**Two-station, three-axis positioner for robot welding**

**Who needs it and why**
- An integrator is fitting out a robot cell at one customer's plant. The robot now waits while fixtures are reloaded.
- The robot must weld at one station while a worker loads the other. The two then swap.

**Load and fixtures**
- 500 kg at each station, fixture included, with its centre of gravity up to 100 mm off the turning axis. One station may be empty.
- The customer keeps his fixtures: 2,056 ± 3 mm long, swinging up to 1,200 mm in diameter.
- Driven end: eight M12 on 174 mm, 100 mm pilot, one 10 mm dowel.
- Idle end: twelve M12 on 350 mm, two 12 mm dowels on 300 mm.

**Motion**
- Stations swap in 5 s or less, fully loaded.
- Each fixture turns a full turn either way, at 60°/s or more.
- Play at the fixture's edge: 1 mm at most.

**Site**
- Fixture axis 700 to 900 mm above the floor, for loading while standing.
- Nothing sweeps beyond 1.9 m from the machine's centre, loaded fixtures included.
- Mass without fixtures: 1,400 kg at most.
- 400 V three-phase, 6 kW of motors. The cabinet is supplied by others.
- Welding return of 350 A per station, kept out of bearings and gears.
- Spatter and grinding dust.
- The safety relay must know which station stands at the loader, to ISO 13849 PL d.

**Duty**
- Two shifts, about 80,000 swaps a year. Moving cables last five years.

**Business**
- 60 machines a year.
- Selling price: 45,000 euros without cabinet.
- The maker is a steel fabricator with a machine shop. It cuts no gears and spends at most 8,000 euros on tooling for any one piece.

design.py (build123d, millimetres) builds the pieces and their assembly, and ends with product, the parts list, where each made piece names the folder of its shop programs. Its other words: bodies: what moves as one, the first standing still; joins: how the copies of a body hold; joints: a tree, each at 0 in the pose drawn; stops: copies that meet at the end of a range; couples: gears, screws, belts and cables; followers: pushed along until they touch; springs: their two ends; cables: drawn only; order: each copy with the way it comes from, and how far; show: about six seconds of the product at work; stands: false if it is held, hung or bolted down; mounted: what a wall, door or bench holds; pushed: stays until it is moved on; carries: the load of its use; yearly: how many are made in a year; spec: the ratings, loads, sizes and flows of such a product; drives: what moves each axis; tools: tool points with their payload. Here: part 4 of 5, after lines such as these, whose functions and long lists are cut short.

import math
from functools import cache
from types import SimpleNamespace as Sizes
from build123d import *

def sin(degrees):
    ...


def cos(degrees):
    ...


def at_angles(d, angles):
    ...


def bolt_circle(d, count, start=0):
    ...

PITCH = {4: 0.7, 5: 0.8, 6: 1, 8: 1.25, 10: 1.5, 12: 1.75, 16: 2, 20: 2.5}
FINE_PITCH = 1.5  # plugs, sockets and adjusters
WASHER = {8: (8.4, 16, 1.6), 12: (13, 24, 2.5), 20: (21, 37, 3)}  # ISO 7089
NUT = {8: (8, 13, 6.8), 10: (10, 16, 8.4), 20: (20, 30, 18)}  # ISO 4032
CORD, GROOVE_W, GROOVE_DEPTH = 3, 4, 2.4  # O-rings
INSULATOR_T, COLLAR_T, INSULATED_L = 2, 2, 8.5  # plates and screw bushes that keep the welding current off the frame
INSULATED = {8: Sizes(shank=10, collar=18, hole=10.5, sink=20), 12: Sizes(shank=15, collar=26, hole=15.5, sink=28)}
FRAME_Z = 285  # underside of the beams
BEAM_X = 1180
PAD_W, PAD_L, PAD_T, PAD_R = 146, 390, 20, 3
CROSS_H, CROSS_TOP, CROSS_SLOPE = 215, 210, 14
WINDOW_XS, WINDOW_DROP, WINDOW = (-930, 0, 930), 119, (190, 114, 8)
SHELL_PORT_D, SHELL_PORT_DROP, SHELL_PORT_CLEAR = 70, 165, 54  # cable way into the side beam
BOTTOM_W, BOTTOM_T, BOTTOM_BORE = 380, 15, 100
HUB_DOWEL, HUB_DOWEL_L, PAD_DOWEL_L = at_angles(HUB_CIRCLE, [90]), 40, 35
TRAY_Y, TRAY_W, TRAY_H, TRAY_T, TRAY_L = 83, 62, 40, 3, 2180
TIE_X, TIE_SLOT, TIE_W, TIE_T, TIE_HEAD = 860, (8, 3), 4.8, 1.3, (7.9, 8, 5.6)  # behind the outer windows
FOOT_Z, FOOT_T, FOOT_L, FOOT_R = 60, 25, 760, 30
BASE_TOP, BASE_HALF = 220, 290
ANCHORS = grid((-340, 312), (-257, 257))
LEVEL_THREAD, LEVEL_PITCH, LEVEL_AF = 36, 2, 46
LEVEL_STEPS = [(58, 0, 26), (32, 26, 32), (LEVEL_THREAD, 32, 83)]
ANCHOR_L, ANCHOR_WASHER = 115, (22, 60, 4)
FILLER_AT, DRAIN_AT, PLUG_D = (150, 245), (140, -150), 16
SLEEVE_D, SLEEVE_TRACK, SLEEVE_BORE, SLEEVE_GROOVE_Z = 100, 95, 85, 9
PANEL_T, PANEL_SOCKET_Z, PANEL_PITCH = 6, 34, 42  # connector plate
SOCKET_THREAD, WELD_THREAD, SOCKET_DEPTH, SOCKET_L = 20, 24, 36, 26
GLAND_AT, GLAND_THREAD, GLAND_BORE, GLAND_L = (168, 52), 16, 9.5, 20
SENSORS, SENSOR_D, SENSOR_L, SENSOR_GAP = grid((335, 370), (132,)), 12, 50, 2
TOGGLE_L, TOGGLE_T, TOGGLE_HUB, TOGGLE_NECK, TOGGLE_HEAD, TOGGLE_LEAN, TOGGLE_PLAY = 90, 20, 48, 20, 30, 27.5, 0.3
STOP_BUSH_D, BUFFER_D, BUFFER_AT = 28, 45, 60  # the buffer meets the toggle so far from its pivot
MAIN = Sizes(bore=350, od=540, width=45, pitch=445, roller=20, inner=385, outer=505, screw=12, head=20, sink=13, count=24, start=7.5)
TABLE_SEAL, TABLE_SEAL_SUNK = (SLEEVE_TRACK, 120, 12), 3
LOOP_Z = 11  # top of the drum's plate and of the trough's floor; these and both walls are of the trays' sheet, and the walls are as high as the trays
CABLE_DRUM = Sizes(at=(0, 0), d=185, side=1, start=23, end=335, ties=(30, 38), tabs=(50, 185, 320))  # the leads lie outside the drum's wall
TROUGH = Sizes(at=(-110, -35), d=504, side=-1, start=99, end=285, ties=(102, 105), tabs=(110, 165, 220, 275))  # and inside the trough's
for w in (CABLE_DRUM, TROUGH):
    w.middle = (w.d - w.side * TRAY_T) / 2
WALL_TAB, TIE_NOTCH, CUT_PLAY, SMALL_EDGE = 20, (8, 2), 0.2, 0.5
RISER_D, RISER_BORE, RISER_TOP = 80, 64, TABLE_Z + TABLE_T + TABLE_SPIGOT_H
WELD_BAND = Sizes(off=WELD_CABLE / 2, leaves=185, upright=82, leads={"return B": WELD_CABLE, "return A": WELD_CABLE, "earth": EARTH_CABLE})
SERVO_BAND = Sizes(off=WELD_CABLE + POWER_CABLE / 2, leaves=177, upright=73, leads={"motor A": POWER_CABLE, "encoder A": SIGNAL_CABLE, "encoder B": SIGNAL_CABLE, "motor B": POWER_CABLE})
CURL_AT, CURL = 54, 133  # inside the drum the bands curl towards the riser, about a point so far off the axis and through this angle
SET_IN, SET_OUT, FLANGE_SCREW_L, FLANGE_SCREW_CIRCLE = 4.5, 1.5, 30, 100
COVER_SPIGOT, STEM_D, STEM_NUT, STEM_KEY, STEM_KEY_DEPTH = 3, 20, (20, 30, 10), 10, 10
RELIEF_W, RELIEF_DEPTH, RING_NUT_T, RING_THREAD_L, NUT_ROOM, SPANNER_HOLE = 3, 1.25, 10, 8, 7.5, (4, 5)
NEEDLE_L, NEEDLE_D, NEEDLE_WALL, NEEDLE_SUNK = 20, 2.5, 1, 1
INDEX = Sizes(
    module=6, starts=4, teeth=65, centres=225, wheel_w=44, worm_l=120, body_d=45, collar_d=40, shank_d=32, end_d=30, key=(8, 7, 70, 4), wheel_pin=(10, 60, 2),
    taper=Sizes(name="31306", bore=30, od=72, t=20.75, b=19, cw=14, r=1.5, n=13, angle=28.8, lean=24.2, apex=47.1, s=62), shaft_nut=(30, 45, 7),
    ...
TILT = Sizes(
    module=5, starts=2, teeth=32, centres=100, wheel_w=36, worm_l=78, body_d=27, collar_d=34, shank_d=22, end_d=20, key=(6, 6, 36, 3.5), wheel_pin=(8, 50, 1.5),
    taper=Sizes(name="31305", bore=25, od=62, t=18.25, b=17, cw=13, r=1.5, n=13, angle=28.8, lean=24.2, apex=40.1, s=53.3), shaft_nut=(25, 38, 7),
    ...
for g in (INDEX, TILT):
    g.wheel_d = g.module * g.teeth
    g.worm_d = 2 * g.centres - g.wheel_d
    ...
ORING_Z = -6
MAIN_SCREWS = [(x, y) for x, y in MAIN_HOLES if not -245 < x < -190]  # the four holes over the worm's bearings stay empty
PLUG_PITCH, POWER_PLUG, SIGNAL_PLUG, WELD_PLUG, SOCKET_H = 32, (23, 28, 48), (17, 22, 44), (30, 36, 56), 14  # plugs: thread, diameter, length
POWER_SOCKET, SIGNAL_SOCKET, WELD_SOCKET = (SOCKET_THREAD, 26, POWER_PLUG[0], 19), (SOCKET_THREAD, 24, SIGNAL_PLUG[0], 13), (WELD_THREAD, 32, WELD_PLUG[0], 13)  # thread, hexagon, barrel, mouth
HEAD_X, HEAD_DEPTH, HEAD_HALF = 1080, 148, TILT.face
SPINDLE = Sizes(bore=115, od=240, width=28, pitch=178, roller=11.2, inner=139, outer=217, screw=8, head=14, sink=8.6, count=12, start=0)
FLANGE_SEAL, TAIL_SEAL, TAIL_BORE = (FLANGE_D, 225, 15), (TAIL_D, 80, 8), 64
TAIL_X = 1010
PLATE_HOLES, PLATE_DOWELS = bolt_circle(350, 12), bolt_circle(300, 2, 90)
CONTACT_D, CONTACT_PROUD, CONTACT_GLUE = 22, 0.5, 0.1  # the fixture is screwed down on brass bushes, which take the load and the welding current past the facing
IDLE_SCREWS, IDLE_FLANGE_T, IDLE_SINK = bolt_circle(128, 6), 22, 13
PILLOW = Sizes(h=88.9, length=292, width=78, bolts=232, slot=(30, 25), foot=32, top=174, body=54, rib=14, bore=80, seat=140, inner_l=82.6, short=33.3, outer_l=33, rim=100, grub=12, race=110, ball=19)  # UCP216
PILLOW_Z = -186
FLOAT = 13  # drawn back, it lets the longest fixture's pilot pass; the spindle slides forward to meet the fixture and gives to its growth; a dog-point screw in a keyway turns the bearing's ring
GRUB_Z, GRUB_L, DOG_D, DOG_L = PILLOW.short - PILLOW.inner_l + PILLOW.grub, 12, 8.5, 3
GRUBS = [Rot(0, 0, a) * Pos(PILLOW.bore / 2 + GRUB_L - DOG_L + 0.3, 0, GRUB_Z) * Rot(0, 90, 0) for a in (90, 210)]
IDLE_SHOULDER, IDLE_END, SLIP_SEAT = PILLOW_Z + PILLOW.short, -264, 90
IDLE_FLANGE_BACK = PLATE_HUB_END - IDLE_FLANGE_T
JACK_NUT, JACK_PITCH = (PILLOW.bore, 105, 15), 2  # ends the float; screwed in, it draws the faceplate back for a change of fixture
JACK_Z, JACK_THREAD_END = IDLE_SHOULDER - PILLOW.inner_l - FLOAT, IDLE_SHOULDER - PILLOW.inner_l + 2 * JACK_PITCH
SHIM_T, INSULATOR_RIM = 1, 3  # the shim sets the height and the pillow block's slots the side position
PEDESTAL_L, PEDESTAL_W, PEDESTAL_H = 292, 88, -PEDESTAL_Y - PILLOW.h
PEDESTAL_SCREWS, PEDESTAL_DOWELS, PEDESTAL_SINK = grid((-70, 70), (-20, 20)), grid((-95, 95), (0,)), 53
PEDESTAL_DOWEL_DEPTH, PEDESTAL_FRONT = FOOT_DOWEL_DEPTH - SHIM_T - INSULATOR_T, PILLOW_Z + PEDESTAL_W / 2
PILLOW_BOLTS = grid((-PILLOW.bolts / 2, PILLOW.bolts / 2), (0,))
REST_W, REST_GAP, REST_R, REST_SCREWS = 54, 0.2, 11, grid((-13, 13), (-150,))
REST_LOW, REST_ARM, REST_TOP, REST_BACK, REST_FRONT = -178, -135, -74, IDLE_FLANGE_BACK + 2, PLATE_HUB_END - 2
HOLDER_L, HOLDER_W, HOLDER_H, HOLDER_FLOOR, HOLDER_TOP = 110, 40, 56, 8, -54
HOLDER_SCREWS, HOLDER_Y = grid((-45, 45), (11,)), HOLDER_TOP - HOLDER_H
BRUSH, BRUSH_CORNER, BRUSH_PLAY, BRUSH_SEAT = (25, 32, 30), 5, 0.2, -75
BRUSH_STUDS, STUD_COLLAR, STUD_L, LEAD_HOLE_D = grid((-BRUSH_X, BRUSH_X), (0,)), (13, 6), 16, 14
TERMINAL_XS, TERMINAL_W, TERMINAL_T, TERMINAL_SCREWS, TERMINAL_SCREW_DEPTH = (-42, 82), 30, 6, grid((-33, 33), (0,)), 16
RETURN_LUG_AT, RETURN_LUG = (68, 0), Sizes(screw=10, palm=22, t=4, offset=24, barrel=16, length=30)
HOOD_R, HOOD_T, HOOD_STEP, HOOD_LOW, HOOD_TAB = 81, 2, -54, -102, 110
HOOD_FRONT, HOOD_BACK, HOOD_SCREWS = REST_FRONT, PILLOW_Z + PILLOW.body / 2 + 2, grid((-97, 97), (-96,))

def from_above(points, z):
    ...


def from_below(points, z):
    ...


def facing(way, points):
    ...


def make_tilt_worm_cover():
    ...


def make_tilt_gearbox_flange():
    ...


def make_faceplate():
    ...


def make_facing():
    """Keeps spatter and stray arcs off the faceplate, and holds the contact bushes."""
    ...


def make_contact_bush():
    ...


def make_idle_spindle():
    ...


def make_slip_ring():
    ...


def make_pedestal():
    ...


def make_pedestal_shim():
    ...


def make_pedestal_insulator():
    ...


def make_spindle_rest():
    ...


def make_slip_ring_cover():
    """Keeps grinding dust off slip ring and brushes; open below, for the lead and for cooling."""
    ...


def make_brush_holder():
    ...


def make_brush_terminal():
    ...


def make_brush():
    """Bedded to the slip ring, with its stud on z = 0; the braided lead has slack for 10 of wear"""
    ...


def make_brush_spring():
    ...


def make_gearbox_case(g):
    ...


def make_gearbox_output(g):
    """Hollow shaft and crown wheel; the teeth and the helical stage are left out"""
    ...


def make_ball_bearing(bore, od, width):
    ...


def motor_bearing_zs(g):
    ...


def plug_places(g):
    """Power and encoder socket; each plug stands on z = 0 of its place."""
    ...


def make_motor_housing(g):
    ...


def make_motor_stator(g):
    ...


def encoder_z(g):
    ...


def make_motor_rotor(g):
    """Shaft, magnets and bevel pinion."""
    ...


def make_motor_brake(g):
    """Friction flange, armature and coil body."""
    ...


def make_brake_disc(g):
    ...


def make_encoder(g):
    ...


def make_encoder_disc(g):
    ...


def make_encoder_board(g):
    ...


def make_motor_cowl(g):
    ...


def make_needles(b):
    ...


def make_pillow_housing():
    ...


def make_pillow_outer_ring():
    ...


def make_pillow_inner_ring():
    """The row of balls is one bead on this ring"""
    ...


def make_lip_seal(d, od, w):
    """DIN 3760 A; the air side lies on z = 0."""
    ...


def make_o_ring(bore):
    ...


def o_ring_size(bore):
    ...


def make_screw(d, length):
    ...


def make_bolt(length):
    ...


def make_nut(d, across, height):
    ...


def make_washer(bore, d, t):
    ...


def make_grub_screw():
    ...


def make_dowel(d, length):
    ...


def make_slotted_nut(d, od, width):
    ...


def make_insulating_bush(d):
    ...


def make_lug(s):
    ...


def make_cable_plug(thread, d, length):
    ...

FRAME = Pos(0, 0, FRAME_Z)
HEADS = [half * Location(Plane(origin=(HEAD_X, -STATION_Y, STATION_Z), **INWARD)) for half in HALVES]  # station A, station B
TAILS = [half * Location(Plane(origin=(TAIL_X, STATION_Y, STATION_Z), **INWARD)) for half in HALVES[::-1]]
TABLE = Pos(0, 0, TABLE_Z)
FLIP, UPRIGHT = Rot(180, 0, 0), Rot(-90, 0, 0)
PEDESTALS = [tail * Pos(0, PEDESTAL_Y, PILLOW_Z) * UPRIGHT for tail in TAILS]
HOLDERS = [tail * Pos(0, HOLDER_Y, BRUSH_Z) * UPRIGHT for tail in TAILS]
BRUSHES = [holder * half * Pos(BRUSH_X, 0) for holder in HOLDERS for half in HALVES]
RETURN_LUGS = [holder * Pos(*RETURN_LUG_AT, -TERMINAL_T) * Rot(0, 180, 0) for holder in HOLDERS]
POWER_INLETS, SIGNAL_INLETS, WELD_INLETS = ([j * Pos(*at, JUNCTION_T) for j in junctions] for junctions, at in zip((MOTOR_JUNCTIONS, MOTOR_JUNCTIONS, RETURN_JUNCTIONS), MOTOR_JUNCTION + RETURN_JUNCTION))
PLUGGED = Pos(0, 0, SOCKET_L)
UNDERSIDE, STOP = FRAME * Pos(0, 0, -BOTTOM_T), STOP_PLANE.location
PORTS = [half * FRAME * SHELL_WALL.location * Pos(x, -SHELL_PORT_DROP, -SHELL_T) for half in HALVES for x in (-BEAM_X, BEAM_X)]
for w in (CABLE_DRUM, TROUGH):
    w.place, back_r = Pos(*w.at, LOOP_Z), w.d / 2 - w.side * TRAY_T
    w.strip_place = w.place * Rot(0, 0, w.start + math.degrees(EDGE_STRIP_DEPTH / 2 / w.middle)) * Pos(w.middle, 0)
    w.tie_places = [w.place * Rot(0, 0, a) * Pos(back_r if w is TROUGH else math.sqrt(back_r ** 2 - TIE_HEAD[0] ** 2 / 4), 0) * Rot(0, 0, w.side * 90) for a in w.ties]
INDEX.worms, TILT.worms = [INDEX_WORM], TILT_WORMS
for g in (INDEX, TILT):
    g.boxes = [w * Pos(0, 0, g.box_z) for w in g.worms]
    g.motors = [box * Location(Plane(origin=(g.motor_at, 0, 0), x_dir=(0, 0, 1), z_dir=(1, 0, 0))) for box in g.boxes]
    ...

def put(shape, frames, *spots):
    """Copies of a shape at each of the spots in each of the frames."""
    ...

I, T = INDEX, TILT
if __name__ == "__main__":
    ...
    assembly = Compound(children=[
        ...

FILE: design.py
        *put(make_needles(T.needle), T.needles),  # Tilt needles
        *put(make_tilt_worm_cover(), T.covers),  # Tilt worm cover
        *put(make_screw(T.screw, T.cover_screw), T.covers, *from_above(T.cover_screws, T.cover_t - T.screw)),  # Tilt cover screw
        *put(make_tilt_gearbox_flange(), T.flanges),  # Tilt gearbox flange
        *put(make_screw(T.screw, FLANGE_SCREW_L), T.flanges, *from_above(T.flange_screws, T.flange_t - T.box_sink)),  # Tilt flange screw
        *put(make_o_ring(T.bore), T.flanges, Pos(0, 0, ORING_Z)),  # Tilt O-ring
        *put(make_lip_seal(*T.seal), T.flanges, Pos(0, 0, T.seal_z) * FLIP),  # Tilt worm seal
        *put(make_screw(T.screw, T.box_screw), T.boxes, *from_above(T.box_screws, T.box_w / 2 - T.box_sink)),  # Tilt gearbox screw
        *put(make_gearbox_case(T), T.boxes),  # Tilt gearbox
        *put(make_gearbox_output(T), T.boxes),  # Tilt gearbox output
        *put(make_ball_bearing(*T.box_bearing), T.boxes, Pos(0, 0, 4 - T.box_w / 2), FLIP * Pos(0, 0, 4 - T.box_w / 2)),  # Tilt gearbox bearing
        *put(make_motor_housing(T), T.motors),  # Tilt motor housing
        *put(make_motor_stator(T), T.motors),  # Tilt stator
        *put(make_motor_rotor(T), T.motors),  # Tilt rotor
        *put(make_ball_bearing(*T.motor_bearing), T.motors, *(Pos(0, 0, z) for z in motor_bearing_zs(T))),  # Tilt motor bearing
        *put(make_motor_brake(T), T.motors, Pos(0, 0, T.frame_end)),  # Tilt brake
        *put(make_brake_disc(T), T.motors, Pos(0, 0, T.frame_end)),  # Tilt brake disc
        *put(make_encoder(T), T.motors, Pos(0, 0, encoder_z(T))),  # Tilt encoder
        *put(make_encoder_disc(T), T.motors, Pos(0, 0, encoder_z(T))),  # Tilt encoder disc
        *put(make_encoder_board(T), T.motors, Pos(0, 0, encoder_z(T))),  # Tilt encoder board
        *put(make_motor_cowl(T), T.motors),  # Tilt motor cowl
        *put(make_cable_plug(*POWER_PLUG), [m * plug_places(g)[0] for g in (T, I) for m in g.motors] + [p * PLUGGED for p in POWER_INLETS]),  # Motor plug
        *put(make_cable_plug(*SIGNAL_PLUG), [m * plug_places(g)[1] for g in (T, I) for m in g.motors] + [p * PLUGGED for p in SIGNAL_INLETS]),  # Encoder plug
        *put(make_cable_plug(*WELD_PLUG), WELD_INLETS, PLUGGED),  # Welding plug
        *put(make_pedestal_shim(), PEDESTALS, Pos(0, 0, -SHIM_T - INSULATOR_T)),  # Pedestal shim
        *put(make_pedestal_insulator(), PEDESTALS, Pos(0, 0, -INSULATOR_T)),  # Pedestal insulator
        *put(make_pedestal(), PEDESTALS),  # Pedestal
        *put(make_insulating_bush(12), PEDESTALS, *from_above(PEDESTAL_SCREWS, PEDESTAL_H - PEDESTAL_SINK)),  # Pedestal bush
        *put(make_washer(*WASHER[12]), PEDESTALS, *from_above(PEDESTAL_SCREWS, PEDESTAL_H - PEDESTAL_SINK + COLLAR_T)),  # Pedestal washer
        *put(make_screw(12, 65), PEDESTALS, *from_above(PEDESTAL_SCREWS, PEDESTAL_H - PEDESTAL_SINK + COLLAR_T + WASHER[12][2])),  # Pedestal screw
        *put(make_dowel(10, PAD_DOWEL_L), PEDESTALS, *from_above(PEDESTAL_DOWELS, -SHIM_T - INSULATOR_T - PAD_T)),  # Pedestal dowel
        *put(make_spindle_rest(), TAILS),  # Spindle rest
        *put(make_screw(12, 80), TAILS, *from_above(REST_SCREWS, REST_FRONT)),  # Rest screw
        *put(make_slip_ring_cover(), TAILS),  # Slip ring cover
        *put(make_screw(5, 12), TAILS, *from_above(HOOD_SCREWS, PEDESTAL_FRONT + HOOD_T)),  # Slip ring cover screw
        *put(make_pillow_housing(), PEDESTALS, Pos(0, 0, PEDESTAL_H)),  # Pillow block housing
        *put(make_pillow_outer_ring(), TAILS, Pos(0, 0, PILLOW_Z)),  # Pillow block outer ring
        *put(make_pillow_inner_ring(), TAILS, Pos(0, 0, PILLOW_Z)),  # Pillow block inner ring
        *put(make_washer(*WASHER[20]), PEDESTALS, *from_above(PILLOW_BOLTS, PEDESTAL_H + PILLOW.foot)),  # Pillow block washer
        *put(make_bolt(60), PEDESTALS, *from_above(PILLOW_BOLTS, PEDESTAL_H + PILLOW.foot + WASHER[20][2])),  # Pillow block bolt
        *put(make_idle_spindle(), TAILS),  # Idle spindle
        *put(make_grub_screw(), [tail * Pos(0, 0, PILLOW_Z) for tail in TAILS], GRUBS[0]),  # Grub screw
        *put(make_slotted_nut(*JACK_NUT), TAILS, Pos(0, 0, JACK_Z) * FLIP),  # Jacking nut
        *put(make_slip_ring(), TAILS, Pos(0, 0, IDLE_FLANGE_BACK)),  # Slip ring
        *put(make_faceplate(), TAILS),  # Faceplate
        *put(make_facing(), TAILS, Pos(0, 0, -CONTACT_PROUD)),  # Facing
        *put(make_contact_bush(), TAILS, *from_above(PLATE_HOLES, 0)),  # Contact bush
        *put(make_screw(12, 30), TAILS, *from_below(IDLE_SCREWS, IDLE_FLANGE_BACK + IDLE_SINK)),  # Faceplate screw
        *put(make_brush_holder(), HOLDERS),  # Brush holder
        *put(make_washer(*WASHER[8]), HOLDERS, *facing((0, -1, 0), [(x, -HOLDER_W / 2, z) for x, z in HOLDER_SCREWS])),  # Holder washer
        *put(make_screw(8, 55), HOLDERS, *facing((0, -1, 0), [(x, -HOLDER_W / 2 - WASHER[8][2], z) for x, z in HOLDER_SCREWS])),  # Holder screw
        *put(make_brush_spring(), BRUSHES, Pos(0, 0, HOLDER_FLOOR)),  # Brush spring
        *put(make_brush(), BRUSHES),  # Brush
        *put(make_nut(*NUT[8]), BRUSHES, Pos(0, 0, -TERMINAL_T) * FLIP),  # Brush nut
        *put(make_brush_terminal(), HOLDERS, Pos(0, 0, -TERMINAL_T)),  # Brush terminal
        *put(make_screw(6, 20), HOLDERS, *from_below(TERMINAL_SCREWS, -TERMINAL_T)),  # Terminal screw
        *put(make_lug(RETURN_LUG), RETURN_LUGS),  # Return lug
        *put(make_screw(10, 25), HOLDERS, Pos(*RETURN_LUG_AT)),  # Lug screw
        *put(make_nut(*NUT[10]), RETURN_LUGS, Pos(0, 0, RETURN_LUG.t)),  # Lug nut
    ])


# ==== Product

def copies(name, count, first=1):
    return [f"{name}-{k}" for k in range(first, first + count)]


def of(station, *names):
    """The copies that belong to station 1 or 2; a name may come with its count."""
    return [c for n in names for name, count in [n if isinstance(n, tuple) else (n, 1)] for c in copies(name, count, (station - 1) * count + 1)]


def point(place, *local):
    return list((place * Pos(*local)).position) if local else list(place.position)


def way(place, *local):
    return list((place * Pos(*local)).position - place.position)


def thread(male, d, pitch, start, end):
    return {"male": male, "d": d, "pitch": pitch, "from": list(start), "to": list(end)}


def made(name, material, finish, **more):
    return {name: {"folder": name.lower().replace(" ", "_"), "material": material, "finish": finish, **more}}


def bought(name, what, material, finish, grams, **more):
    return {name: {"bought": what, "material": material, "finish": finish, "grams": grams, **more}}


YELLOW, RED, GREY, CREAM = "#e6e600 paint", "#d01010 paint", "#b4b4d8 paint", "#dde3a4 paint"
S235, C45, IRON, BRONZE = "mild steel S235", "steel C45", "cast iron", "phosphor bronze"  # the slip rings are centrifugally cast CuSn12
LAMINATE = "phenolic laminate"


def gearmotor(name, g, grams):
    what = f"AC servo gearmotor 400 V {g.kw} kW {g.rpm} rpm {g.torque} N m with helical-bevel gearbox {g.ratio}:1, thermal protector in the winding, spring brake 24 V {g.brake_torque} N m and multi-turn absolute encoder"
    sockets = [thread(True, plug[0], 1, point(place), point(place, 0, 0, -SOCKET_H)) for place, plug in zip(plug_places(g), (POWER_PLUG, SIGNAL_PLUG))]
    parts = [("gearbox", "cast iron", CREAM), ("gearbox output", "steel", "ground steel"), ("gearbox bearing", "bearing steel", "ground steel"), ("motor housing", "aluminium", CREAM),
             ("stator", "electrical steel and copper", "copper"), ("rotor", "steel and magnets", "bright steel"), ("motor bearing", "bearing steel", "ground steel"), ("brake", "steel", "zinc steel"),
             ("brake disc", "steel with linings", "dark grey paint"), ("encoder", "aluminium", "black paint"), ("encoder disc", "stainless steel", "bright steel"), ("encoder board", "FR4", "green plastic"), ("motor cowl", "steel", CREAM)]
    unit = {}
    for (part, material, finish), weight in zip(parts, grams):
        unit |= bought(f"{name} {part}", what, material, finish, weight)
    unit[f"{name} motor cowl" if g is INDEX else f"{name} motor housing"]["threads"] = sockets
    return unit


def worm_drive(name, g, grams):
    b, n, (worm_g, wheel_g, cup_g, cone_g, nut_g, needle_cup_g, needles_g, key_g, pin_g) = g.taper, g.needle, grams
    taper, needle = f"taper roller bearing {b.name}, {b.bore} x {b.od} x {b.t}", f"drawn cup needle bearing {n.name}, {n.bore} x {n.od} x {NEEDLE_L}"
    pair, race = f"from a matched set of module {g.module} and centres {g.centres}", "bearing steel 100Cr6"
    fine = lambda male, d, low, high: thread(male, d, FINE_PITCH, (0, 0, low), (0, 0, high))
    return {**bought(f"{name} worm", f"duplex worm shaft, {g.starts} starts, case-hardened to 60 HRC and ground, ends finished to order, {pair}", "case-hardening steel 16MnCr5", "ground steel", worm_g, threads=[fine(True, b.bore, g.worm_end, g.cones[0] + 1)]),
            **bought(f"{name} wheel", f"throated duplex worm wheel, {g.teeth} teeth, CuSn12Ni2, bored H6 true to its teeth and drilled to order, {pair}", "bronze", "bronze", wheel_g),
            **made(f"{name} cartridge", C45, "ground steel", threads=[fine(False, g.ring_thread, 0, RING_THREAD_L), fine(True, *g.cartridge_steps[-1])]),
            **made(f"{name} ring nut", C45, "bright steel", threads=[fine(True, g.ring_thread, 0, RING_NUT_T)]),
            **made(f"{name} worm cover", C45, GREY, threads=[fine(False, STEM_D, -COVER_SPIGOT, g.cover_t)]), **made(f"{name} gearbox flange", C45, GREY),
            **bought(f"{name} bearing cup", taper, race, "ground steel", cup_g), **bought(f"{name} bearing cone", taper, race, "ground steel", cone_g),
            **bought(f"{name} needle cup", needle, "case-hardened sheet steel", "bright steel", needle_cup_g), **bought(f"{name} needles", needle, race, "bright steel", needles_g),
            **slotted_nut(f"{name} shaft nut", f"KM{b.bore // 5}", g.shaft_nut, FINE_PITCH, nut_g), f"{name} lock nut": {"bought": f"ISO4035 M{STEM_D}x{FINE_PITCH}", "finish": "blackened steel"},
            **bought(f"{name} key", "parallel key DIN6885 A {} x {} x {}, steel C45".format(*g.key), C45, "bright steel", key_g),
            **bought(f"{name} wheel dowel", "slotted spring pin ISO 8752 {} x {}, heavy duty".format(*g.wheel_pin), "spring steel", "blackened spring steel", pin_g),
            **lip_seal(f"{name} worm seal", g.seal, 11), f"{name} O-ring": {"bought": f"ORING {o_ring_size(g.bore)}x{CORD}"}, f"{name} cartridge O-ring": {"bought": f"ORING {o_ring_size(g.cover_bore)}x{CORD}"},
            f"{name} cover screw": {"bought": f"ISO4762 M{g.screw}x{g.cover_screw}"}, f"{name} gearbox screw": {"bought": f"ISO4762 M{g.screw}x{g.box_screw}"}, f"{name} flange screw": {"bought": f"ISO4762 M{g.screw}x{FLANGE_SCREW_L}"}}


def slotted_nut(name, kind, size, pitch, grams):
    d, od, width = size
    return bought(name, f"slotted shaft nut {kind}, M{d}x{pitch}, {od} x {width}", "steel", "blackened steel", grams, threads=[thread(False, d, pitch, (0, 0, 0), (0, 0, width))])


def lip_seal(name, size, grams):
    return bought(name, "rotary shaft seal {} x {} x {}, type A, nbr".format(*size), "rubber", "black rubber", grams)


def crossed_rollers(name, b, outer, inner, **more):
    what = f"bolted crossed roller bearing {b.bore} x {b.od} x {b.width}, sealed"
    return {**bought(f"{name} outer ring", what, "bearing steel", "ground steel", outer), **bought(f"{name} inner ring", what, "bearing steel", "ground steel", inner, **more)}


def dowel(name, d, length):
    return bought(name, f"hardened dowel pin {d} m6 x {length}, steel, ISO 8734", "hardened steel, 60 HRC", "ground steel", round(d * d * length * 0.00617, 1))


def ceramic_dowel(name):
    return bought(name, f"insulating dowel pin 10 m6 x {PAD_DOWEL_L}, zirconia", "zirconia ceramic", "white plastic", 16)


def insulating_bush(name, d, grams):
    b = INSULATED[d]
    return bought(name, f"insulating screw bush for M{d}, shank {b.shank}, collar {b.collar} x {COLLAR_T}, glass-epoxy G11", "glass-epoxy laminate", "#8a9a50 plastic", grams)


def panel_sockets(name, what, size, pitch, finish, grams):
    """The sockets in the connector plate take the cabinet's leads, which are left off; the inlets in the frame take the riser's plugs."""
    d, _, barrel, _ = size
    mount, coupling = thread(True, d, FINE_PITCH, (0, 0, 0), (0, 0, -12)), thread(True, barrel, pitch, (0, 0, SOCKET_L), (0, 0, SOCKET_L - 12))
    return {**bought(f"{name} socket", what.format("panel socket") + ", with back shell and cable clamp", "brass", finish, grams, threads=[mount]),
            **bought(f"{name} inlet", what.format("bulkhead inlet") + ", with back shell and cable clamp", "brass", finish, grams, threads=[mount, coupling])}


PILLOW_NAME = "pillow block UCP216, shaft 80, 88.9 high, bolts 232 apart"
# Screws and nuts go in with medium-strength thread locker, which also seals those whose holes open into oil or grease; those that carry current or lock a setting stay dry.
SCREWS = {"Connector plate screw": "M8x20", "Main outer screw": "M12x50", "Main inner screw": "M12x50", "Index wheel screw": "M12x55", "Hub screw": "M16x45", "Long hub screw": "M12x60", "Access cover screw": "M5x10",
          "Headstock screw": "M16x50", "Spindle outer screw": "M8x30", "Spindle inner screw": "M8x45", "Tilt wheel screw": "M8x50", "Seal ring screw": "M6x16", "Pedestal screw": "M12x65", "Faceplate screw": "M12x30", "Holder screw": "M8x55",
          "Sensor plate screw": "M8x20", "Stop screw": "M16x50", "Liner screw": "M5x12", "Rest screw": "M12x80", "Slip ring cover screw": "M5x12", "Terminal screw": "M6x20", "Lug screw": "M10x25",
          "Riser flange screw": "M5x12", "Riser screw": "M4x12", "Trough screw": "M6x55"}
WELD_TWIST = 4  # the pitch of a welding plug's twist lock
PIECES = {
    **made("Base housing", IRON, CREAM, threads=[thread(False, LEVEL_THREAD, LEVEL_PITCH, (x, y, FOOT_Z), (x, y, FOOT_Z + FOOT_T)) for x, y in ANCHORS]),
    **made("Levelling screw", C45, "blackened steel", threads=[thread(True, LEVEL_THREAD, LEVEL_PITCH, (0, 0, LEVEL_STEPS[-1][1]), (0, 0, LEVEL_STEPS[-1][2]))]),
    **made("Cable sleeve", C45, "bright steel"), **made("Connector plate", S235, "zinc steel"), **made("Turntable", IRON, GREY), **made("Bearing sleeve", C45, "bright steel"),
    **made("Sensor plate", S235, "zinc steel"), **made("Stop toggle", "structural steel S355", CREAM), **made("Stop bush", C45, "blackened steel"), **made("Stop dog", "structural steel S355", YELLOW),
    **made("Motor junction", S235, RED), **made("Return junction", S235, RED), **made("Cable liner", "acetal (POM)", "black plastic"),
    **{k: v for name in ("Hub plate", "Bottom plate", "Centre web", "Beam shell", "End plate", "End cap", "Headstock pad", "Tailstock pad", "Gusset", "Screen pad", "Lifting boss", "Datum pad", "Station cam") for k, v in made(name, S235, YELLOW).items()},
    **{k: v for name in ("Riser flange", "Riser tube", "Drum plate", "Cable drum", "Trough floor", "Trough wall", "Trough post") for k, v in made(name, S235, "zinc steel").items()},
    **made("Side beam", "structural steel S355", YELLOW, inside=RED), **made("Diaphragm", S235, RED), **made("Cable tray", S235, RED), **made("Access cover", "steel DC01", RED), **made("Datum bush", "stainless steel 303", "bright steel"),
    **made("Headstock housing", IRON, GREY), **made("Headstock spindle", C45, GREY), **made("Drive flange", C45, GREY), **made("Flange insulator", LAMINATE, "#8a9a50 plastic"), **made("Seal ring", S235, "blackened steel"),
    **made("Pedestal", S235, GREY), **made("Pedestal shim", "stainless steel 304", "bright steel"), **made("Pedestal insulator", LAMINATE, "#8a9a50 plastic"), **made("Spindle rest", C45, GREY), **made("Slip ring cover", "steel DC01", GREY),
    **made("Idle spindle", "alloy steel 42CrMo4", "bright steel", threads=[thread(True, JACK_NUT[0], JACK_PITCH, (0, 0, IDLE_END), (0, 0, JACK_THREAD_END))]), **made("Slip ring", BRONZE, "bronze"),
    **made("Faceplate", IRON, GREY), **made("Facing", LAMINATE, "#b44040 plastic"), **made("Contact bush", "brass C360", "brass"),
    **made("Brush holder", LAMINATE, "#5a3028 plastic"), **made("Brush terminal", "copper", "copper"), **made("Brush spring", "spring steel", "blackened steel"),
    **bought("Brush", "copper-graphite earthing brush {} x {} x {}, 200 A, with a braided lead of 35 mm2 and a stud M8".format(*BRUSH), "copper-graphite", "copper", 140, threads=[thread(True, 8, PITCH[8], (0, 0, 0), (0, 0, -STUD_L))]),
    **{k: v for name in ("Port grommet", "Return grommet", "Channel grommet") for k, v in made(name, "rubber NBR", "black rubber").items()},
    **worm_drive("Index", INDEX, (6530, 21000, 139, 235, 43, 24.2, 19.8, 30, 22)), **worm_drive("Tilt", TILT, (1850, 5250, 95, 160, 25, 18.15, 14.85, 10, 11)),
    **gearmotor("Index", INDEX, (13500, 950, 190, 3300, 7500, 5600, 200, 3900, 190, 90, 25, 12, 1500)),
    **gearmotor("Tilt", TILT, (4300, 520, 120, 1700, 3200, 2100, 105, 1500, 140, 80, 20, 10, 700)),
    **crossed_rollers("Main bearing", MAIN, 19400, 16000),

    **crossed_rollers("Spindle bearing", SPINDLE, 3971, 2829, threads=[thread(False, 8, PITCH[8], (x, y, SPINDLE.width), (x, y, 0)) for x, y in bolt_circle(SPINDLE.inner, SPINDLE.count)]),
    **bought("Pillow block housing", PILLOW_NAME, IRON, "#d0d0cc paint", 6200), **bought("Pillow block outer ring", PILLOW_NAME, "bearing steel 100Cr6", "blackened steel", 1400),
    **bought("Pillow block inner ring", PILLOW_NAME, "bearing steel 100Cr6", "bright steel", 1400, threads=[thread(False, PILLOW.grub, FINE_PITCH, point(place), point(place, 0, 0, DOG_L - GRUB_L)) for place in GRUBS]),
    **lip_seal("Turntable seal", TABLE_SEAL, 85), **lip_seal("Flange seal", FLANGE_SEAL, 230), **lip_seal("Tail seal", TAIL_SEAL, 39),
    "Seal ring O-ring": {"bought": f"ORING {o_ring_size(SPINDLE.od)}x{CORD}"}, "Sleeve O-ring": {"bought": f"ORING {o_ring_size(SLEEVE_D)}x{CORD}"},
    **dowel("Turntable dowel", 12, HUB_DOWEL_L), **dowel("Headstock dowel", 10, PAD_DOWEL_L), **ceramic_dowel("Pedestal dowel"), **ceramic_dowel("Flange dowel"),
    **insulating_bush("Flange bush", 8, 1.2), **insulating_bush("Pedestal bush", 12, 2.5), "Flange washer": {"bought": "ISO7089 M8"}, "Pedestal washer": {"bought": "ISO7089 M12"},
    **slotted_nut("Jacking nut", "with locking insert", JACK_NUT, JACK_PITCH, 400), "Brush nut": {"bought": "ISO4032 M8"}, "Lug nut": {"bought": "ISO4032 M10"},
    **bought("Stop buffer", f"polyurethane spring {BUFFER_D} x {STOP_BUSH_D} x {TOGGLE_T}, 92 Shore A", "polyurethane rubber", "black rubber", 24),
    **{name: {"bought": f"ISO4762 {size}", "finish": "blackened steel"} for name, size in SCREWS.items()},
    "Pillow block bolt": {"bought": "ISO4017 M20x60", "finish": "blackened steel"}, "Pillow block washer": {"bought": "ISO7089 M20"}, "Holder washer": {"bought": "ISO7089 M8"},
    **bought("Grub screw", "dog-point set screw M12x1.5 x 12, steel, ISO 4028, with locking patch", "steel", "blackened steel", 7, threads=[thread(True, PILLOW.grub, FINE_PITCH, (0, 0, 0), (0, 0, DOG_L - GRUB_L))]),
    "Anchor stud": {"bought": f"ROD M20x{ANCHOR_L}"}, "Anchor nut": {"bought": "ISO4032 M20"},  # resin anchors; the 170 that are bonded in the floor are left off
    "Earth stud": {"bought": "ISO4762 M8x25", "finish": "zinc steel"}, "Earth screw": {"bought": "ISO4762 M8x10", "finish": "zinc steel"}, "Earth nut": {"bought": "ISO4032 M8"},
    **bought("Earth lug", "angled tube cable lug 16 mm2 for M8, tinned copper", "copper", "tin", 10), **bought("Return lug", "angled tube cable lug 70 mm2 for M10, tinned copper", "copper", "tin", 45),
    **{k: v for name in ("Motor cable tie", "Return cable tie", "Loop cable tie") for k, v in bought(name, "cable tie 4.8 x 200, nylon, 220 N", "pa66", "black plastic", 1.45, flexible=True).items()},
    **bought("Edge strip", f"U-section edge protector for {TRAY_T} mm sheet, NBR, {TRAY_H} long", "rubber NBR", "black rubber", 0.7),
    **bought("Sight glass", "oil level sight glass M16x1.5 with seal, brass, 22 across flats", "brass", "brass", 24, threads=[thread(True, PLUG_D, FINE_PITCH, (0, 0, 0), (0, 0, -12))]),
    **bought("Grease nipple", "grease nipple M8x1, DIN 71412 A, straight", "zinc steel", "zinc steel", 4.4, threads=[thread(True, 8, 1, (0, 0, 0), (0, 0, -5.5))]),
    **bought("Anchor washer", "large washer M20, 60 x 4, ISO 7093, zinc steel", "steel", "zinc steel", 77),
    **bought("Oil plug", "screw plug DIN908 M16x1.5 with bonded seal, steel, hexagon socket 8", "steel", "zinc steel", 22, threads=[thread(True, PLUG_D, FINE_PITCH, (0, 0, 0), (0, 0, -12))]),
    **panel_sockets("Motor", "M23 power {}, keyed, 6 poles, 630 V 28 A", POWER_SOCKET, 1, "nickel", 70), **panel_sockets("Signal", "M17 signal {}, keyed, 9 poles, 60 V 3 A", SIGNAL_SOCKET, 1, "nickel", 45),
    **panel_sockets("Welding", "insulated welding cable {} 50-70, keyed, 400 A", WELD_SOCKET, WELD_TWIST, "black plastic", 110),
    **bought("Welding plug", "insulated welding cable plug 50-70 with twist lock, 400 A", "brass", "black plastic", 130, threads=[thread(False, WELD_PLUG[0], WELD_TWIST, (0, 0, -10), (0, 0, 0))]),
    **bought("Cable gland", "brass cable gland M16x1.5 with an insert for two cables of 4", "brass", "nickel", 18, threads=[thread(True, GLAND_THREAD, FINE_PITCH, (0, 0, 0), (0, 0, -PANEL_T))]),
    **bought("Motor plug", "M23 power cable plug, keyed, 6 poles, 630 V 28 A", "brass", "nickel", 110, threads=[thread(False, POWER_PLUG[0], 1, (0, 0, -10), (0, 0, 0))]),
    **bought("Encoder plug", "M17 signal cable plug, keyed, 9 poles, 60 V 3 A", "brass", "nickel", 55, threads=[thread(False, SIGNAL_PLUG[0], 1, (0, 0, -10), (0, 0, 0))]),
    **bought("Station sensor", "fail-safe inductive sensor M12, 24 V, range 4 mm, two tested outputs that are on only over metal, PL d", "brass", "nickel", 30, threads=[thread(True, SENSOR_D, 1, (0, 0, 0), (0, 0, SENSOR_L))]),
    **bought("Sensor nut", "hex lock nut M12x1, 15 across flats, 2.5 high", "brass", "nickel", 2, threads=[thread(False, SENSOR_D, 1, (0, 0, 0), (0, 0, 2.5))]),
}


def named(name, n, parts):
    return of(n, *((f"{name} {p[0]}", p[1]) if isinstance(p, tuple) else f"{name} {p}" for p in parts))


MOTOR_FIXED = ["gearbox", ("gearbox bearing", 2), "motor housing", "stator", ("motor bearing", 2), "brake", "encoder", "encoder board", "motor cowl"]
ROTOR_PARTS, WORM_PARTS = ["rotor", "brake disc", "encoder disc"], ["worm", "key", ("bearing cone", 2), "shaft nut", "needles", "gearbox output"]
DRIVE_FIXED = MOTOR_FIXED + [("bearing cup", 2), "cartridge", "ring nut", "cartridge O-ring", "lock nut", "needle cup", "worm cover", ("cover screw", 4), "gearbox flange", ("flange screw", 2), "O-ring", "worm seal", ("gearbox screw", 4)]
STATIONS = {1: "A", 2: "B"}
WELDMENT = ["Hub plate-1", "Bottom plate-1", "Centre web-1", "Stop dog-1", *copies("Diaphragm", 8), *copies("Screen pad", 4)] + [c for n in STATIONS for c in of(
    n, "Cable tray", "Beam shell", ("End plate", 2), "Side beam", ("End cap", 2), "Headstock pad", "Tailstock pad", ("Gusset", 2), ("Lifting boss", 2), "Datum pad", "Station cam", "Motor junction", "Return junction")]
INLETS = {n: [(f"Motor inlet-{n}", f"Motor plug-{n + 3}", POWER_INLETS[n - 1]), (f"Signal inlet-{n}", f"Encoder plug-{n + 3}", SIGNAL_INLETS[n - 1]), (f"Welding inlet-{n}", f"Welding plug-{n}", WELD_INLETS[n - 1])] for n in STATIONS}
BODIES = {"base": ["Base housing-1"], "index worm": named("Index", 1, WORM_PARTS), "index rotor": named("Index", 1, ROTOR_PARTS), "toggle": ["Stop toggle-1"],
          "frame": ["Turntable-1", "Main bearing inner ring-1", "Turntable seal-1", "Index wheel-1", *copies("Main inner screw", MAIN.count), *copies("Index wheel screw", 12), *copies("Index wheel dowel", 2), "Turntable dowel-1",
                    *copies("Hub screw", 8), *copies("Long hub screw", 4), *copies("Oil plug", 2, 3), "Earth lug-2", "Earth screw-1", "Cable liner-1", *copies("Liner screw", 3), *WELDMENT,
                    "Riser flange-1", *copies("Riser flange screw", 3), *copies("Riser screw", 4), "Riser tube-1", "Drum plate-1", "Cable drum-1", "Edge strip-1", *copies("Loop cable tie", 2)]}
for n, s in STATIONS.items():
    BODIES["frame"] += named("Tilt", n, DRIVE_FIXED) + [c for socket, plug, _ in INLETS[n] for c in (socket, plug)] + of(
        n, "Datum bush", "Access cover", ("Access cover screw", 6), "Headstock housing", ("Headstock screw", 4), ("Headstock dowel", 2), "Spindle bearing outer ring", ("Spindle outer screw", 12), "Seal ring", ("Seal ring screw", 8),
        "Seal ring O-ring", "Flange seal", "Tail seal", "Motor plug", "Encoder plug", "Pedestal shim", "Pedestal insulator", "Pedestal", ("Pedestal bush", 4), ("Pedestal washer", 4), ("Pedestal screw", 4), ("Pedestal dowel", 2),
        "Spindle rest", ("Rest screw", 2), "Slip ring cover", ("Slip ring cover screw", 2), "Pillow block housing", "Pillow block outer ring", ("Pillow block washer", 2), ("Pillow block bolt", 2), "Brush holder", ("Holder washer", 2), ("Holder screw", 2),
        ("Brush spring", 2), ("Brush", 2), ("Brush nut", 2), "Brush terminal", ("Terminal screw", 2), "Return lug", "Lug screw", "Lug nut", "Motor cable tie", "Return cable tie", ("Port grommet", 2), "Return grommet", "Channel grommet")
    BODIES[f"station {s}"] = of(n, "Headstock spindle", "Spindle bearing inner ring", ("Spindle inner screw", 12), "Tilt wheel", ("Tilt wheel screw", 8), ("Tilt wheel dowel", 2),
                                "Flange insulator", "Drive flange", ("Flange dowel", 2), ("Flange bush", 12), ("Flange washer", 12))
    BODIES[f"worm {s}"], BODIES[f"rotor {s}"] = named("Tilt", n, WORM_PARTS), named("Tilt", n, ROTOR_PARTS)
    BODIES[f"idle {s}"] = of(n, "Pillow block inner ring", "Grub screw")
    BODIES[f"faceplate {s}"] = of(n, "Idle spindle", "Jacking nut", "Slip ring", "Faceplate", "Facing", ("Contact bush", 12), ("Faceplate screw", 6))

# The frame is MAG welded, stress-relieved at 600 C, machined and painted as one; its pads and hub plate are cut on a portal mill from the hub's axis.
JOINS = [[a, b, "weld"] for a, b in [("Hub plate-1", "Bottom plate-1"), ("Centre web-1", "Bottom plate-1"), *((c, other) for c in copies("Diaphragm", 8) for other in ("Bottom plate-1", "Centre web-1")),
                                     *((c, other) for c in copies("Screen pad", 4) for other in copies("Beam shell", 2)), *((c, "Bottom plate-1") for c in ["Stop dog-1", *copies("Station cam", 2)])]]
JOINS += [["Cable sleeve-1", "Base housing-1", "press"], ["Bearing sleeve-1", "Base housing-1", "glue"], ["Index needle cup-1", "Bearing sleeve-1", "press"],
          *([c, "Turntable-1", "press"] for c in ["Turntable seal-1", "Turntable dowel-1", "Index wheel-1", *copies("Index wheel dowel", 2)])]
JOINS += [[c, "Drum plate-1", "weld"] for c in ("Riser tube-1", "Cable drum-1")] + [[c, "Trough floor-1", "weld"] for c in ["Trough wall-1", *copies("Trough post", 3)]]  # TIG; zinc plated afterwards
JOINS += [[c, wall, "tie"] for first, wall in ((1, "Cable drum-1"), (3, "Trough wall-1")) for c in copies("Loop cable tie", 2, first)]
JOINS += [["Edge strip-1", "Cable drum-1", "glue"], ["Edge strip-2", "Trough wall-1", "glue"]]
for n in STATIONS:
    shell, beam, other = f"Beam shell-{n}", f"Side beam-{n}", 3 - n
    JOINS += [[a, b, "weld"] for a, b in [
        (f"Cable tray-{n}", "Bottom plate-1"), (shell, "Bottom plate-1"), (shell, "Centre web-1"), (beam, "Bottom plate-1"), *((beam, c) for c in copies("Beam shell", 2)),
        *((c, to) for c in of(n, ("End plate", 2)) for to in (shell, "Centre web-1")), *((c, beam) for c in of(n, ("End cap", 2), "Headstock pad", ("Lifting boss", 2), "Datum pad") + of(other, "Tailstock pad", ("Gusset", 2))),
        (f"Gusset-{2 * n - 1}", shell), (f"Gusset-{2 * other}", shell), *((c, shell) for c in of(n, ("Diaphragm", 4))[::3]), *((c, f"Cable tray-{n}") for c in of(n, "Motor junction", "Return junction"))]]
    JOINS += [[f"{a}-{n}", f"{b}-{n}", "press"] for a, b in [("Flange seal", "Seal ring"), ("Tail seal", "Headstock housing"), ("Slip ring", "Idle spindle"), ("Tilt wheel", "Headstock spindle"), ("Tilt needle cup", "Tilt gearbox flange")]]
    JOINS += [[c, f"{to}-{n}", "press"] for pin, to in [("Headstock dowel", "Headstock pad"), ("Pedestal dowel", "Tailstock pad"), ("Tilt wheel dowel", "Headstock spindle"), ("Flange dowel", "Headstock spindle")] for c in of(n, (pin, 2))]
    JOINS += [[c, f"Facing-{n}", "glue"] for c in of(n, ("Contact bush", 12))]
    JOINS += [[f"{a}-{n}", f"{b}-{n}", "glue"] for a, b in [("Facing", "Faceplate"), ("Datum bush", "Datum pad"), ("Return grommet", "Tailstock pad"), ("Channel grommet", "Headstock housing")]] + [[c, shell, "glue"] for c in of(n, ("Port grommet", 2))]
    JOINS += [[c, f"Cable tray-{n}", "tie"] for c in of(n, "Motor cable tie", "Return cable tie")]
for name, n in (("Index", 1), ("Tilt", 1), ("Tilt", 2)):
    JOINS += [[c, f"{name} worm-{n}", "press"] for c in named(name, n, [("bearing cone", 2), "key"])] + [[f"{name} worm seal-{n}", f"{name} gearbox flange-{n}", "press"]]


def hinge(name, on, place, **more):
    return {"name": name, "type": "hinge", "on": on, "moves": more.pop("moves", name), "at": point(place), "axis": way(place, 0, 0, 1), **more}


JOINTS, COUPLES, DRIVES = [hinge("index", "base", TABLE, moves="frame", range=[-180, 180]), hinge("toggle", "base", STOP, range=[0, 2 * TOGGLE_LEAN])], [], []
STOPS = [{"joint": "toggle", "at": at, "between": ["Stop toggle-1", buffer]} for at, buffer in zip((0, 2 * TOGGLE_LEAN), copies("Stop buffer", 2))]
for n, s in STATIONS.items():
    JOINTS += [hinge(f"station {s}", "frame", HEADS[n - 1], range=[-360, 360]), hinge(f"idle {s}", "frame", HEADS[n - 1] * Pos(0, 0, HEAD_X + TAIL_X - PILLOW_Z))]
    JOINTS += [{"name": f"float {s}", "type": "slide", "on": f"idle {s}", "moves": f"faceplate {s}", "at": point(TAILS[n - 1], 0, 0, PILLOW_Z), "axis": way(TAILS[n - 1], 0, 0, 1), "range": [0, FLOAT]}]
    STOPS += [{"joint": f"float {s}", "at": at, "between": of(n, name, "Pillow block inner ring")} for at, name in ((0, "Idle spindle"), (FLOAT, "Jacking nut"))]
for name, n, g, on, axis, shaft, rotor in [("Index", 1, INDEX, "base", "index", "index worm", "index rotor"), *(("Tilt", n, TILT, "frame", f"station {s}", f"worm {s}", f"rotor {s}") for n, s in STATIONS.items())]:
    JOINTS += [hinge(shaft, on, g.worms[n - 1]), hinge(rotor, on, g.motors[n - 1])]
    COUPLES += [{"follows": shaft, "drive": axis, "ratio": -g.teeth / g.starts, "between": named(name, n, ["worm", "wheel"])},
                {"follows": rotor, "drive": shaft, "ratio": -g.ratio, "between": named(name, n, ["rotor", "gearbox output"]), "unit": True}]
    DRIVES += [{"joint": axis, "by": named(name, n, ["stator", "rotor"]), "rated": g.rated, "peak": 2 * g.rated, "speed": g.speed, "brake": True}]


def step(names, source=None, travel=0, **more):
    return {"put": [names] if isinstance(names, str) else names, **({"from": list(source), "travel": travel} if source else {}), **more}


def group(name, steps, source, travel, **more):
    return [{"group": name, "steps": steps}, step("@" + name, source, travel, **more)]


def back(v):
    return [-k for k in v]


ABOVE, BELOW = (0, 0, 1), (0, 0, -1)


def worm_steps(name, n, g):
    """The worm goes in last, with its cartridge: it is screwed through the teeth of its wheel, thin end first."""
    place, one = g.worms[n - 1], lambda *parts: named(name, n, parts)
    out, cups, cones = way(place, 0, 0, 1), one(("bearing cup", 2)), one(("bearing cone", 2))
    shaft = [step(one("worm")), step(one("ring nut"), back(out), 70), *(step([cup, cone], back(out), 60) for cup, cone in zip(cups, cones)), step(one("shaft nut"), back(out), 20),
             step(one("cartridge"), back(out), 70), step(one("cartridge O-ring"), back(out), 60)]
    flange = [step(one("gearbox flange")), step(one("worm seal"), out, 30), step(one("O-ring"), back(out), g.spigot)] + [step(one("needle cup", "needles"), back(out), 30)] * (g is TILT)
    return [*group(f"{name} worm {n}", shaft, back(out), g.face + g.worm_steps[-1][2] + 10, lead=g.lead, at=point(place)),
            step(one("worm cover"), back(out), 50), step(one(("cover screw", 4)), back(out), 40), step(one("lock nut"), back(out), 25),
            *group(f"{name} flange {n}", flange, out, 200), step(one(("flange screw", 2)), out, 50), step(one("key"), way(place, 1, 0, 0), 20),
            step(one(*MOTOR_FIXED, *ROTOR_PARTS, "gearbox output"), out, g.box_w), step(one(("gearbox screw", 4)), out, g.box_screw + 10)]


def by_window(name, place, first):
    """Along its axis, up to the middle of the nearest window, and out."""
    _, y, z = point(place)
    return step(name, path=[way(place, 0, 0, first), [0, 0, FRAME_Z + CROSS_H - WINDOW_DROP - z], [0, math.copysign(BOTTOM_W / 2, y), 0]])


FRAME_ORDER = [step("Bottom plate-1"), step("Hub plate-1", BELOW, 30), step(["Stop dog-1", *copies("Station cam", 2)], BELOW, 40), step("Centre web-1", ABOVE, 30), step(copies("Cable tray", 2), ABOVE, 50),
               step(copies("Motor junction", 2) + copies("Return junction", 2), ABOVE, 230), step(copies("Diaphragm", 8), ABOVE, 230),
               step("Beam shell-1", (0, -1, 0), 200), step("Beam shell-2", (0, 1, 0), 200), step(["End plate-1", "End plate-4"], (-1, 0, 0), 30), step(["End plate-2", "End plate-3"], (1, 0, 0), 30),
               step(copies("Side beam", 2), ABOVE, 240), step(["End cap-1", "End cap-4"], (0, -1, 0), 30), step(["End cap-2", "End cap-3"], (0, 1, 0), 30),
               step([*copies("Headstock pad", 2), *copies("Tailstock pad", 2), *copies("Lifting boss", 4), *copies("Datum pad", 2)], ABOVE, 30), step(copies("Gusset", 4) + copies("Screen pad", 4), ABOVE, 100)]
# The painted frame is fitted out on trestles 900 high, where a straight driver reaches the headstock screws from below.
FRAME_ORDER += [step("Cable liner-1", BELOW, 60), step(copies("Liner screw", 3), BELOW, 40), step(copies("Datum bush", 2) + copies("Headstock dowel", 4) + copies("Pedestal dowel", 4) + copies("Return grommet", 2), ABOVE, 40),
                step("Earth lug-2", (0, 1, 0), 170), step("Earth screw-1", (0, 1, 0), 170)]
for name, port, side in zip(copies("Port grommet", 4), PORTS, (1, -1, 1, -1)):  # in by the nearest window
    FRAME_ORDER += [step(name, path=[way(port, *move) for move in ((0, 0, -12), (0, SHELL_PORT_DROP - WINDOW_DROP, 0), (side * (BEAM_X - WINDOW_XS[-1]), 0, 0), (0, 0, 60))])]
FRAME_ORDER += [by_window(socket, place, SOCKET_DEPTH + 10) for n in STATIONS for socket, _, place in INLETS[n]]
for n, s in STATIONS.items():
    head, one = HEADS[n - 1], lambda *names: of(n, *names)
    front, rear = way(head, 0, 0, 1), way(head, 0, 0, -1)  # the tailstock faces the other way
    spindle = [step(one("Headstock spindle")), step(one("Spindle bearing outer ring", "Spindle bearing inner ring"), rear, 150), step(one(("Flange dowel", 2)), front, 30), step(one("Flange insulator"), front, 20),
               step(one("Drive flange"), front, 20), step(one(("Flange bush", 12)), front, 30), step(one(("Flange washer", 12)), front, 20), step(one(("Spindle inner screw", 12)), front, 60),
               step(one("Tilt wheel"), rear, 100), step(one(("Tilt wheel screw", 8)), rear, 50), step(one(("Tilt wheel dowel", 2)), rear, 60)]
    headstock = [step(one("Headstock housing")), *group(f"spindle {s}", spindle, front, 170), step(one(("Spindle outer screw", 12)), front, 80),
                 *group(f"seal ring {s}", [step(one("Seal ring")), step(one("Flange seal"), front, 20), step(one("Seal ring O-ring"), rear, 15)], front, 40), step(one(("Seal ring screw", 8)), front, 40),
                 step(one("Tail seal"), rear, 20), *worm_steps("Tilt", n, TILT), step(f"Oil plug-{n + 2}", rear, 50)]
    collector = [step(one("Brush holder")), step(one("Brush terminal"), BELOW, 10), step(one(("Terminal screw", 2)), BELOW, 30), step(one(("Brush spring", 2)), ABOVE, 60),
                 *(step(brush, ABOVE, 80) for brush in one(("Brush", 2))), step(one(("Brush nut", 2)), BELOW, 20)]
    idler = [step(one("Idle spindle")), step(one("Slip ring"), front, 170), step(one("Faceplate"), rear, 20), step(one(("Faceplate screw", 6)), front, 50), step(one("Facing"), rear, 20), step(one(("Contact bush", 12)), rear, 20),
             step(one("Pillow block housing", "Pillow block outer ring", "Pillow block inner ring"), front, 130), step(one("Grub screw"), ABOVE, 20), step(one("Jacking nut"), front, 25)]
    FRAME_ORDER += [*group(f"headstock {s}", headstock, ABOVE, 30), step(one(("Headstock screw", 4)), BELOW, 360), step(one("Channel grommet"), way(head, 1, 0, 0), 30), step(one("Motor plug", "Encoder plug"), BELOW, 15),
                    step(one("Pedestal shim"), ABOVE, 20), step(one("Pedestal insulator"), ABOVE, 20), step(one("Pedestal"), ABOVE, 20),
                    step(one(("Pedestal bush", 4)), ABOVE, 70), step(one(("Pedestal washer", 4)), ABOVE, 70), step(one(("Pedestal screw", 4)), ABOVE, 120),
                    *group(f"collector {s}", collector, rear, 60), step(one(("Holder washer", 2)), rear, 10), step(one(("Holder screw", 2)), rear, 60),
                    step(one("Return lug"), rear, 40), step(one("Lug screw"), ABOVE, 70), step(one("Lug nut"), BELOW, 20), step(one("Spindle rest"), rear, 70), step(one(("Rest screw", 2)), rear, 90),
                    *group(f"idler {s}", idler, ABOVE, 220), step(one(("Pillow block washer", 2)), ABOVE, 20), step(one(("Pillow block bolt", 2)), ABOVE, 70),
                    step(one("Slip ring cover"), ABOVE, 200), step(one(("Slip ring cover screw", 2)), rear, 30),
                    step(one("Access cover"), rear, 10), step(one(("Access cover screw", 6)), rear, 20)]
TABLE_ORDER = [step("Turntable-1"), step(["Main bearing outer ring-1", "Main bearing inner ring-1"], BELOW, 120), step(copies("Main inner screw", MAIN.count), BELOW, 120),
               step("Index wheel-1", BELOW, 50), step(copies("Index wheel screw", 12), BELOW, 60), step(copies("Index wheel dowel", 2), BELOW, 70)]
PANEL_ORDER = [step("Connector plate-1"), step(copies("Motor socket", 3) + copies("Signal socket", 4) + copies("Welding socket", 2) + ["Cable gland-1"], (0, 1, 0), 40),
               step("Earth lug-1", (0, -1, 0), 10), step("Earth stud-1", (0, -1, 0), 40), *(step(nut, (0, 1, 0), 25) for nut in copies("Earth nut", 2))]
SENSOR_ORDER = [step("Sensor plate-1"), step(copies("Station sensor", 2), ABOVE, 40), step(copies("Sensor nut", 2), ABOVE, 40), step(copies("Sensor nut", 2, 3), BELOW, 25)]
DRUM_ORDER = [step("Drum plate-1"), step("Riser tube-1", ABOVE, 20), step("Cable drum-1", ABOVE, 260), step("Edge strip-1", ABOVE, 50),
              step(copies("Loop cable tie", 2), in_place="tied")]  # the leads are drawn in and tied on the bench
TROUGH_ORDER = [step("Trough floor-1"), step(copies("Trough post", 3), ABOVE, 20), step("Trough wall-1", ABOVE, 20), step("Edge strip-2", ABOVE, 50)]
# Both crossed roller bearings go in over two guide studs, which bring the holes of their outer rings into line; the frame is on its pilot before its dowel goes in.
# The base is fitted out on trestles. The cable loop goes in from below once the worm is set, with the turntable at 0.
BASE_ORDER = [step("Base housing-1"), *group("cable sleeve", [step("Cable sleeve-1"), step("Sleeve O-ring-1", ABOVE, 200)], BELOW, 220), step("Oil plug-2", BELOW, 30),
              *group("needle sleeve", [step("Bearing sleeve-1"), step(["Index needle cup-1", "Index needles-1"], (0, 1, 0), 30)], (0, -1, 0), 170),
              step(["Sight glass-1", "Grease nipple-1"], (0, 1, 0), 20), step(copies("Levelling screw", 4), BELOW, 40),
              *group("turntable", TABLE_ORDER, ABOVE, 180), step(copies("Main outer screw", len(MAIN_SCREWS)), ABOVE, 100), step("Turntable seal-1", ABOVE, 30), *worm_steps("Index", 1, INDEX), step("Oil plug-1", ABOVE, 30),
              step("Riser flange-1", ABOVE, 20), step(copies("Riser flange screw", 3), ABOVE, 30), *group("cable drum", DRUM_ORDER, BELOW, 270), step(copies("Riser screw", 4), ABOVE, 30),
              *group("connector plate", PANEL_ORDER, (0, 1, 0), 40), step(copies("Connector plate screw", 4), (0, 1, 0), 30),
              *group("trough", TROUGH_ORDER, BELOW, 70), step(copies("Trough screw", 3), BELOW, 70), step(copies("Loop cable tie", 2, 3), in_place="tied")]
ORDER = [*group("base", BASE_ORDER, None, 0), step(copies("Anchor stud", 4), ABOVE, 120), step(copies("Anchor washer", 4), ABOVE, 40), step(copies("Anchor nut", 4), ABOVE, 40),
         step(["Motor plug-3", "Encoder plug-3"], (0, 1, 0), 15),
         *group("sensors", SENSOR_ORDER, ABOVE, 40), step(copies("Sensor plate screw", 2), ABOVE, 30),
         *group("end stop", [step("Stop bush-1"), step("Stop toggle-1", (-1, 0, 0), 30)], (1, 0, 0), 20), step("Stop screw-1", (1, 0, 0), 60),
         *(s for k in (1, 2) for s in group(f"buffer {k}", [step(f"Stop bush-{k + 1}"), step(f"Stop buffer-{k}", (-1, 0, 0), 30)], (1, 0, 0), 30)), step(copies("Stop screw", 2, 2), (1, 0, 0), 60),
         *group("frame", FRAME_ORDER, ABOVE, 60), step("Turntable dowel-1", ABOVE, 60), step(copies("Hub screw", 8) + copies("Long hub screw", 4), ABOVE, 70),
         *(by_window(plug, place, 20) for n in STATIONS for _, plug, place in INLETS[n]),  # the riser's leads are fed into the cross beam, with their plugs on, as the frame comes down
         step(copies("Motor cable tie", 2) + copies("Return cable tie", 2), in_place="tied")]

# Supply, all from the cell's cabinet through the connector plate; the machine has no boards but those in its encoders.
# The cabinet has the main switch, a 16 A breaker for each amplifier and a 6 A fuse in the 24 V rail.
#   400 V three-phase from servo amplifiers 1 to 3: index 6.5 A rated, 13 A peak; each station 3.5 A rated, 7 A peak; motor cable 4 x 1.5 mm2 with the motor's earth, M23 plugs of 28 A
#   24 V DC from each amplifier's brake output: index 1.3 A, each station 1 A; the screened pair in the motor cable
#   5 V DC, 0.15 A, and serial data between each amplifier and its encoder; encoder cable 4 pairs, M17 plugs; one pair carries the winding's thermal protector
#   24 V DC, 2 x 20 mA, from the safety relay to the two station sensors; the fourth signal socket. A sensor is on only under its own cam, within 1.1 degrees of its
#     station, so a broken wire or a shifted sensor reads as "not in place". The relay cuts the torque of the station that stands at the loader, and of both with the gate open and neither on
#   welding return, 350 A for each station: fixture, contact bushes, faceplate, spindle, slip ring, two brushes, terminal, 70 mm2 cable, insulated plug and sockets.
#     Drive flange, pedestal and brush holder are insulated, so no bearing, gear or earth wire lies in a second path
#   protective earth, 16 mm2: from the cabinet to the stud in the connector plate, and on to the frame's centre web; the faces under lugs and plate are left bare
#   The cell's stop buttons and gates open the safety relay: the amplifiers brake, the index on a ramp limited to 10 N m, then their torque is cut and the brakes close.
#     That ramp, or the index brake alone in a power cut, puts 3,300 to 4,000 N m on the wheel with both stations loaded.
# The riser's leads are PUR-sheathed robot cable, rated for continuous flexing at a radius of 5 diameters and for 180 degrees a metre of torsion. Only the loop moves:
# from the drum's ties upwards they turn with the frame. The flat polyester braid that laces each band is left off
SOCKET_BACK = BASE_HALF + PANEL_T - SOCKET_DEPTH


def run(body, place, *legs):
    """Points (x, y, z) with headings, given in a frame."""
    return [[body, point(place, *at), way(place, *Vector(heading).normalized())] for at, heading in legs]


def level_arc(body, centre, r, start, end, z):
    """Points with headings along a level arc."""
    count, turn = math.ceil(abs(end - start) / 45), math.copysign(1, end - start)
    return run(body, Pos(*centre, z), *(((r * cos(a), r * sin(a), 0), (-turn * sin(a), turn * cos(a), 0)) for a in (start + (end - start) * k / count for k in range(count + 1))))


def cable_loop(band, z):
    """Along the trough's wall, through a bight that touches wall and drum, back round the drum, and in to the foot of the riser."""
    wall_r, drum_r = (w.d / 2 + w.side * band.off for w in (TROUGH, CABLE_DRUM))
    out = Vector(cos(band.leaves), sin(band.leaves))
    leaving = Vector(TROUGH.at) + out * wall_r
    bight_r = (leaving.length ** 2 - drum_r ** 2) / 2 / (leaving.dot(out) + drum_r)
    x, y, _ = leaving - out * bight_r
    lands = math.degrees(math.atan2(y, x)) % 360
    through = level_arc("base", TROUGH.at, wall_r, TROUGH.start, band.leaves, z) + level_arc("base", (x, y), bight_r, band.leaves, lands + 180, z)[1:-1]
    through += level_arc("frame", CABLE_DRUM.at, drum_r, lands, CABLE_DRUM.start, z)
    return through + level_arc("frame", at_angles(2 * CURL_AT, [CABLE_DRUM.start])[0], drum_r - CURL_AT, CABLE_DRUM.start, CABLE_DRUM.start - CURL, z)[1:]


# Where each lead passes over or under the others on its way from the socket to the trough, and where it lies halfway up the riser
PASSES = {"return B": [((52, 208, 22), (-10, 0, -1))], "earth": [((190, 208, 51), (-1, 0, 0)), ((-70, 208, 51), (-1, 0, 0))], "motor A": [((45, 208, 36), (-1, -1, 0)), ((-30, 195, 18), (-1, 0, 0))],
          "encoder A": [((3, 208, 33), (-1, -1, 0)), ((-55, 195, 26.5), (-1, 0, 0))], "encoder B": [((-85, 195, 33.5), (-1, 0, 0))], "motor B": [((-120, 195, 42), (-1, 0, 0))]}
HALFWAY = {"return A": (-3, 18), "return B": (-15, -13), "earth": (24, 12), "motor A": (-2, -18), "motor B": (18, 1), "encoder A": (4, -27), "encoder B": (11, 14)}


def riser(lead, x, y):
    """From behind the connector plate through the loop, and up the riser tube to a place in its mouth."""
    band = WELD_BAND if lead in WELD_BAND.leads else SERVO_BAND
    below = list(band.leads.values())[:list(band.leads).index(lead)]
    z = LOOP_Z + TIE_NOTCH[1] + sum(below) + band.leads[lead] / 2
    through = run("base", Location(), *PASSES.get(lead, [])) + cable_loop(band, z)
    _, foot, heading = through[-1]
    low, high = Vector(foot) + (Vector(heading) + Vector(ABOVE)) * (band.upright - z), Vector(x, y, RISER_TOP)
    return through + run("frame", Location(), (low, ABOVE), ((*HALFWAY[lead], (low.Z + high.Z) / 2), high - low), (high, ABOVE))


def from_socket(x):
    return run("base", Location(), ((x, SOCKET_BACK, PANEL_SOCKET_Z), (0, -1, 0)))


def crossing(half, x, y, lane, d, tied_z):
    """Out of the riser in an arch, and along a tray to its tie."""
    side, rest = math.copysign(1, lane), TRAY_T + d
    tied = [((along, side * (TRAY_Y - TRAY_W / 2 + TRAY_T + d / 2), tied_z), (1, 0, 0)) for along in (TIE_X - 20, TIE_X + 3)]
    return run("frame", half * FRAME, ((x, y, 10), (0, 0, 1)), ((x + 48, y + side * 30, 72), (4, side * 2.5, 0)), ((190, lane, 36), (3, 0, -1)), ((330, lane, rest), (1, 0, 0)), ((660, lane, rest), (1, 0, 0)), *tied)


def black(d, through):
    return {"d": d, "finish": "black rubber", "through": through}


def at_inlet(inlet, z):
    return run("frame", inlet, ((0, 0, z), (0, 0, -1)))
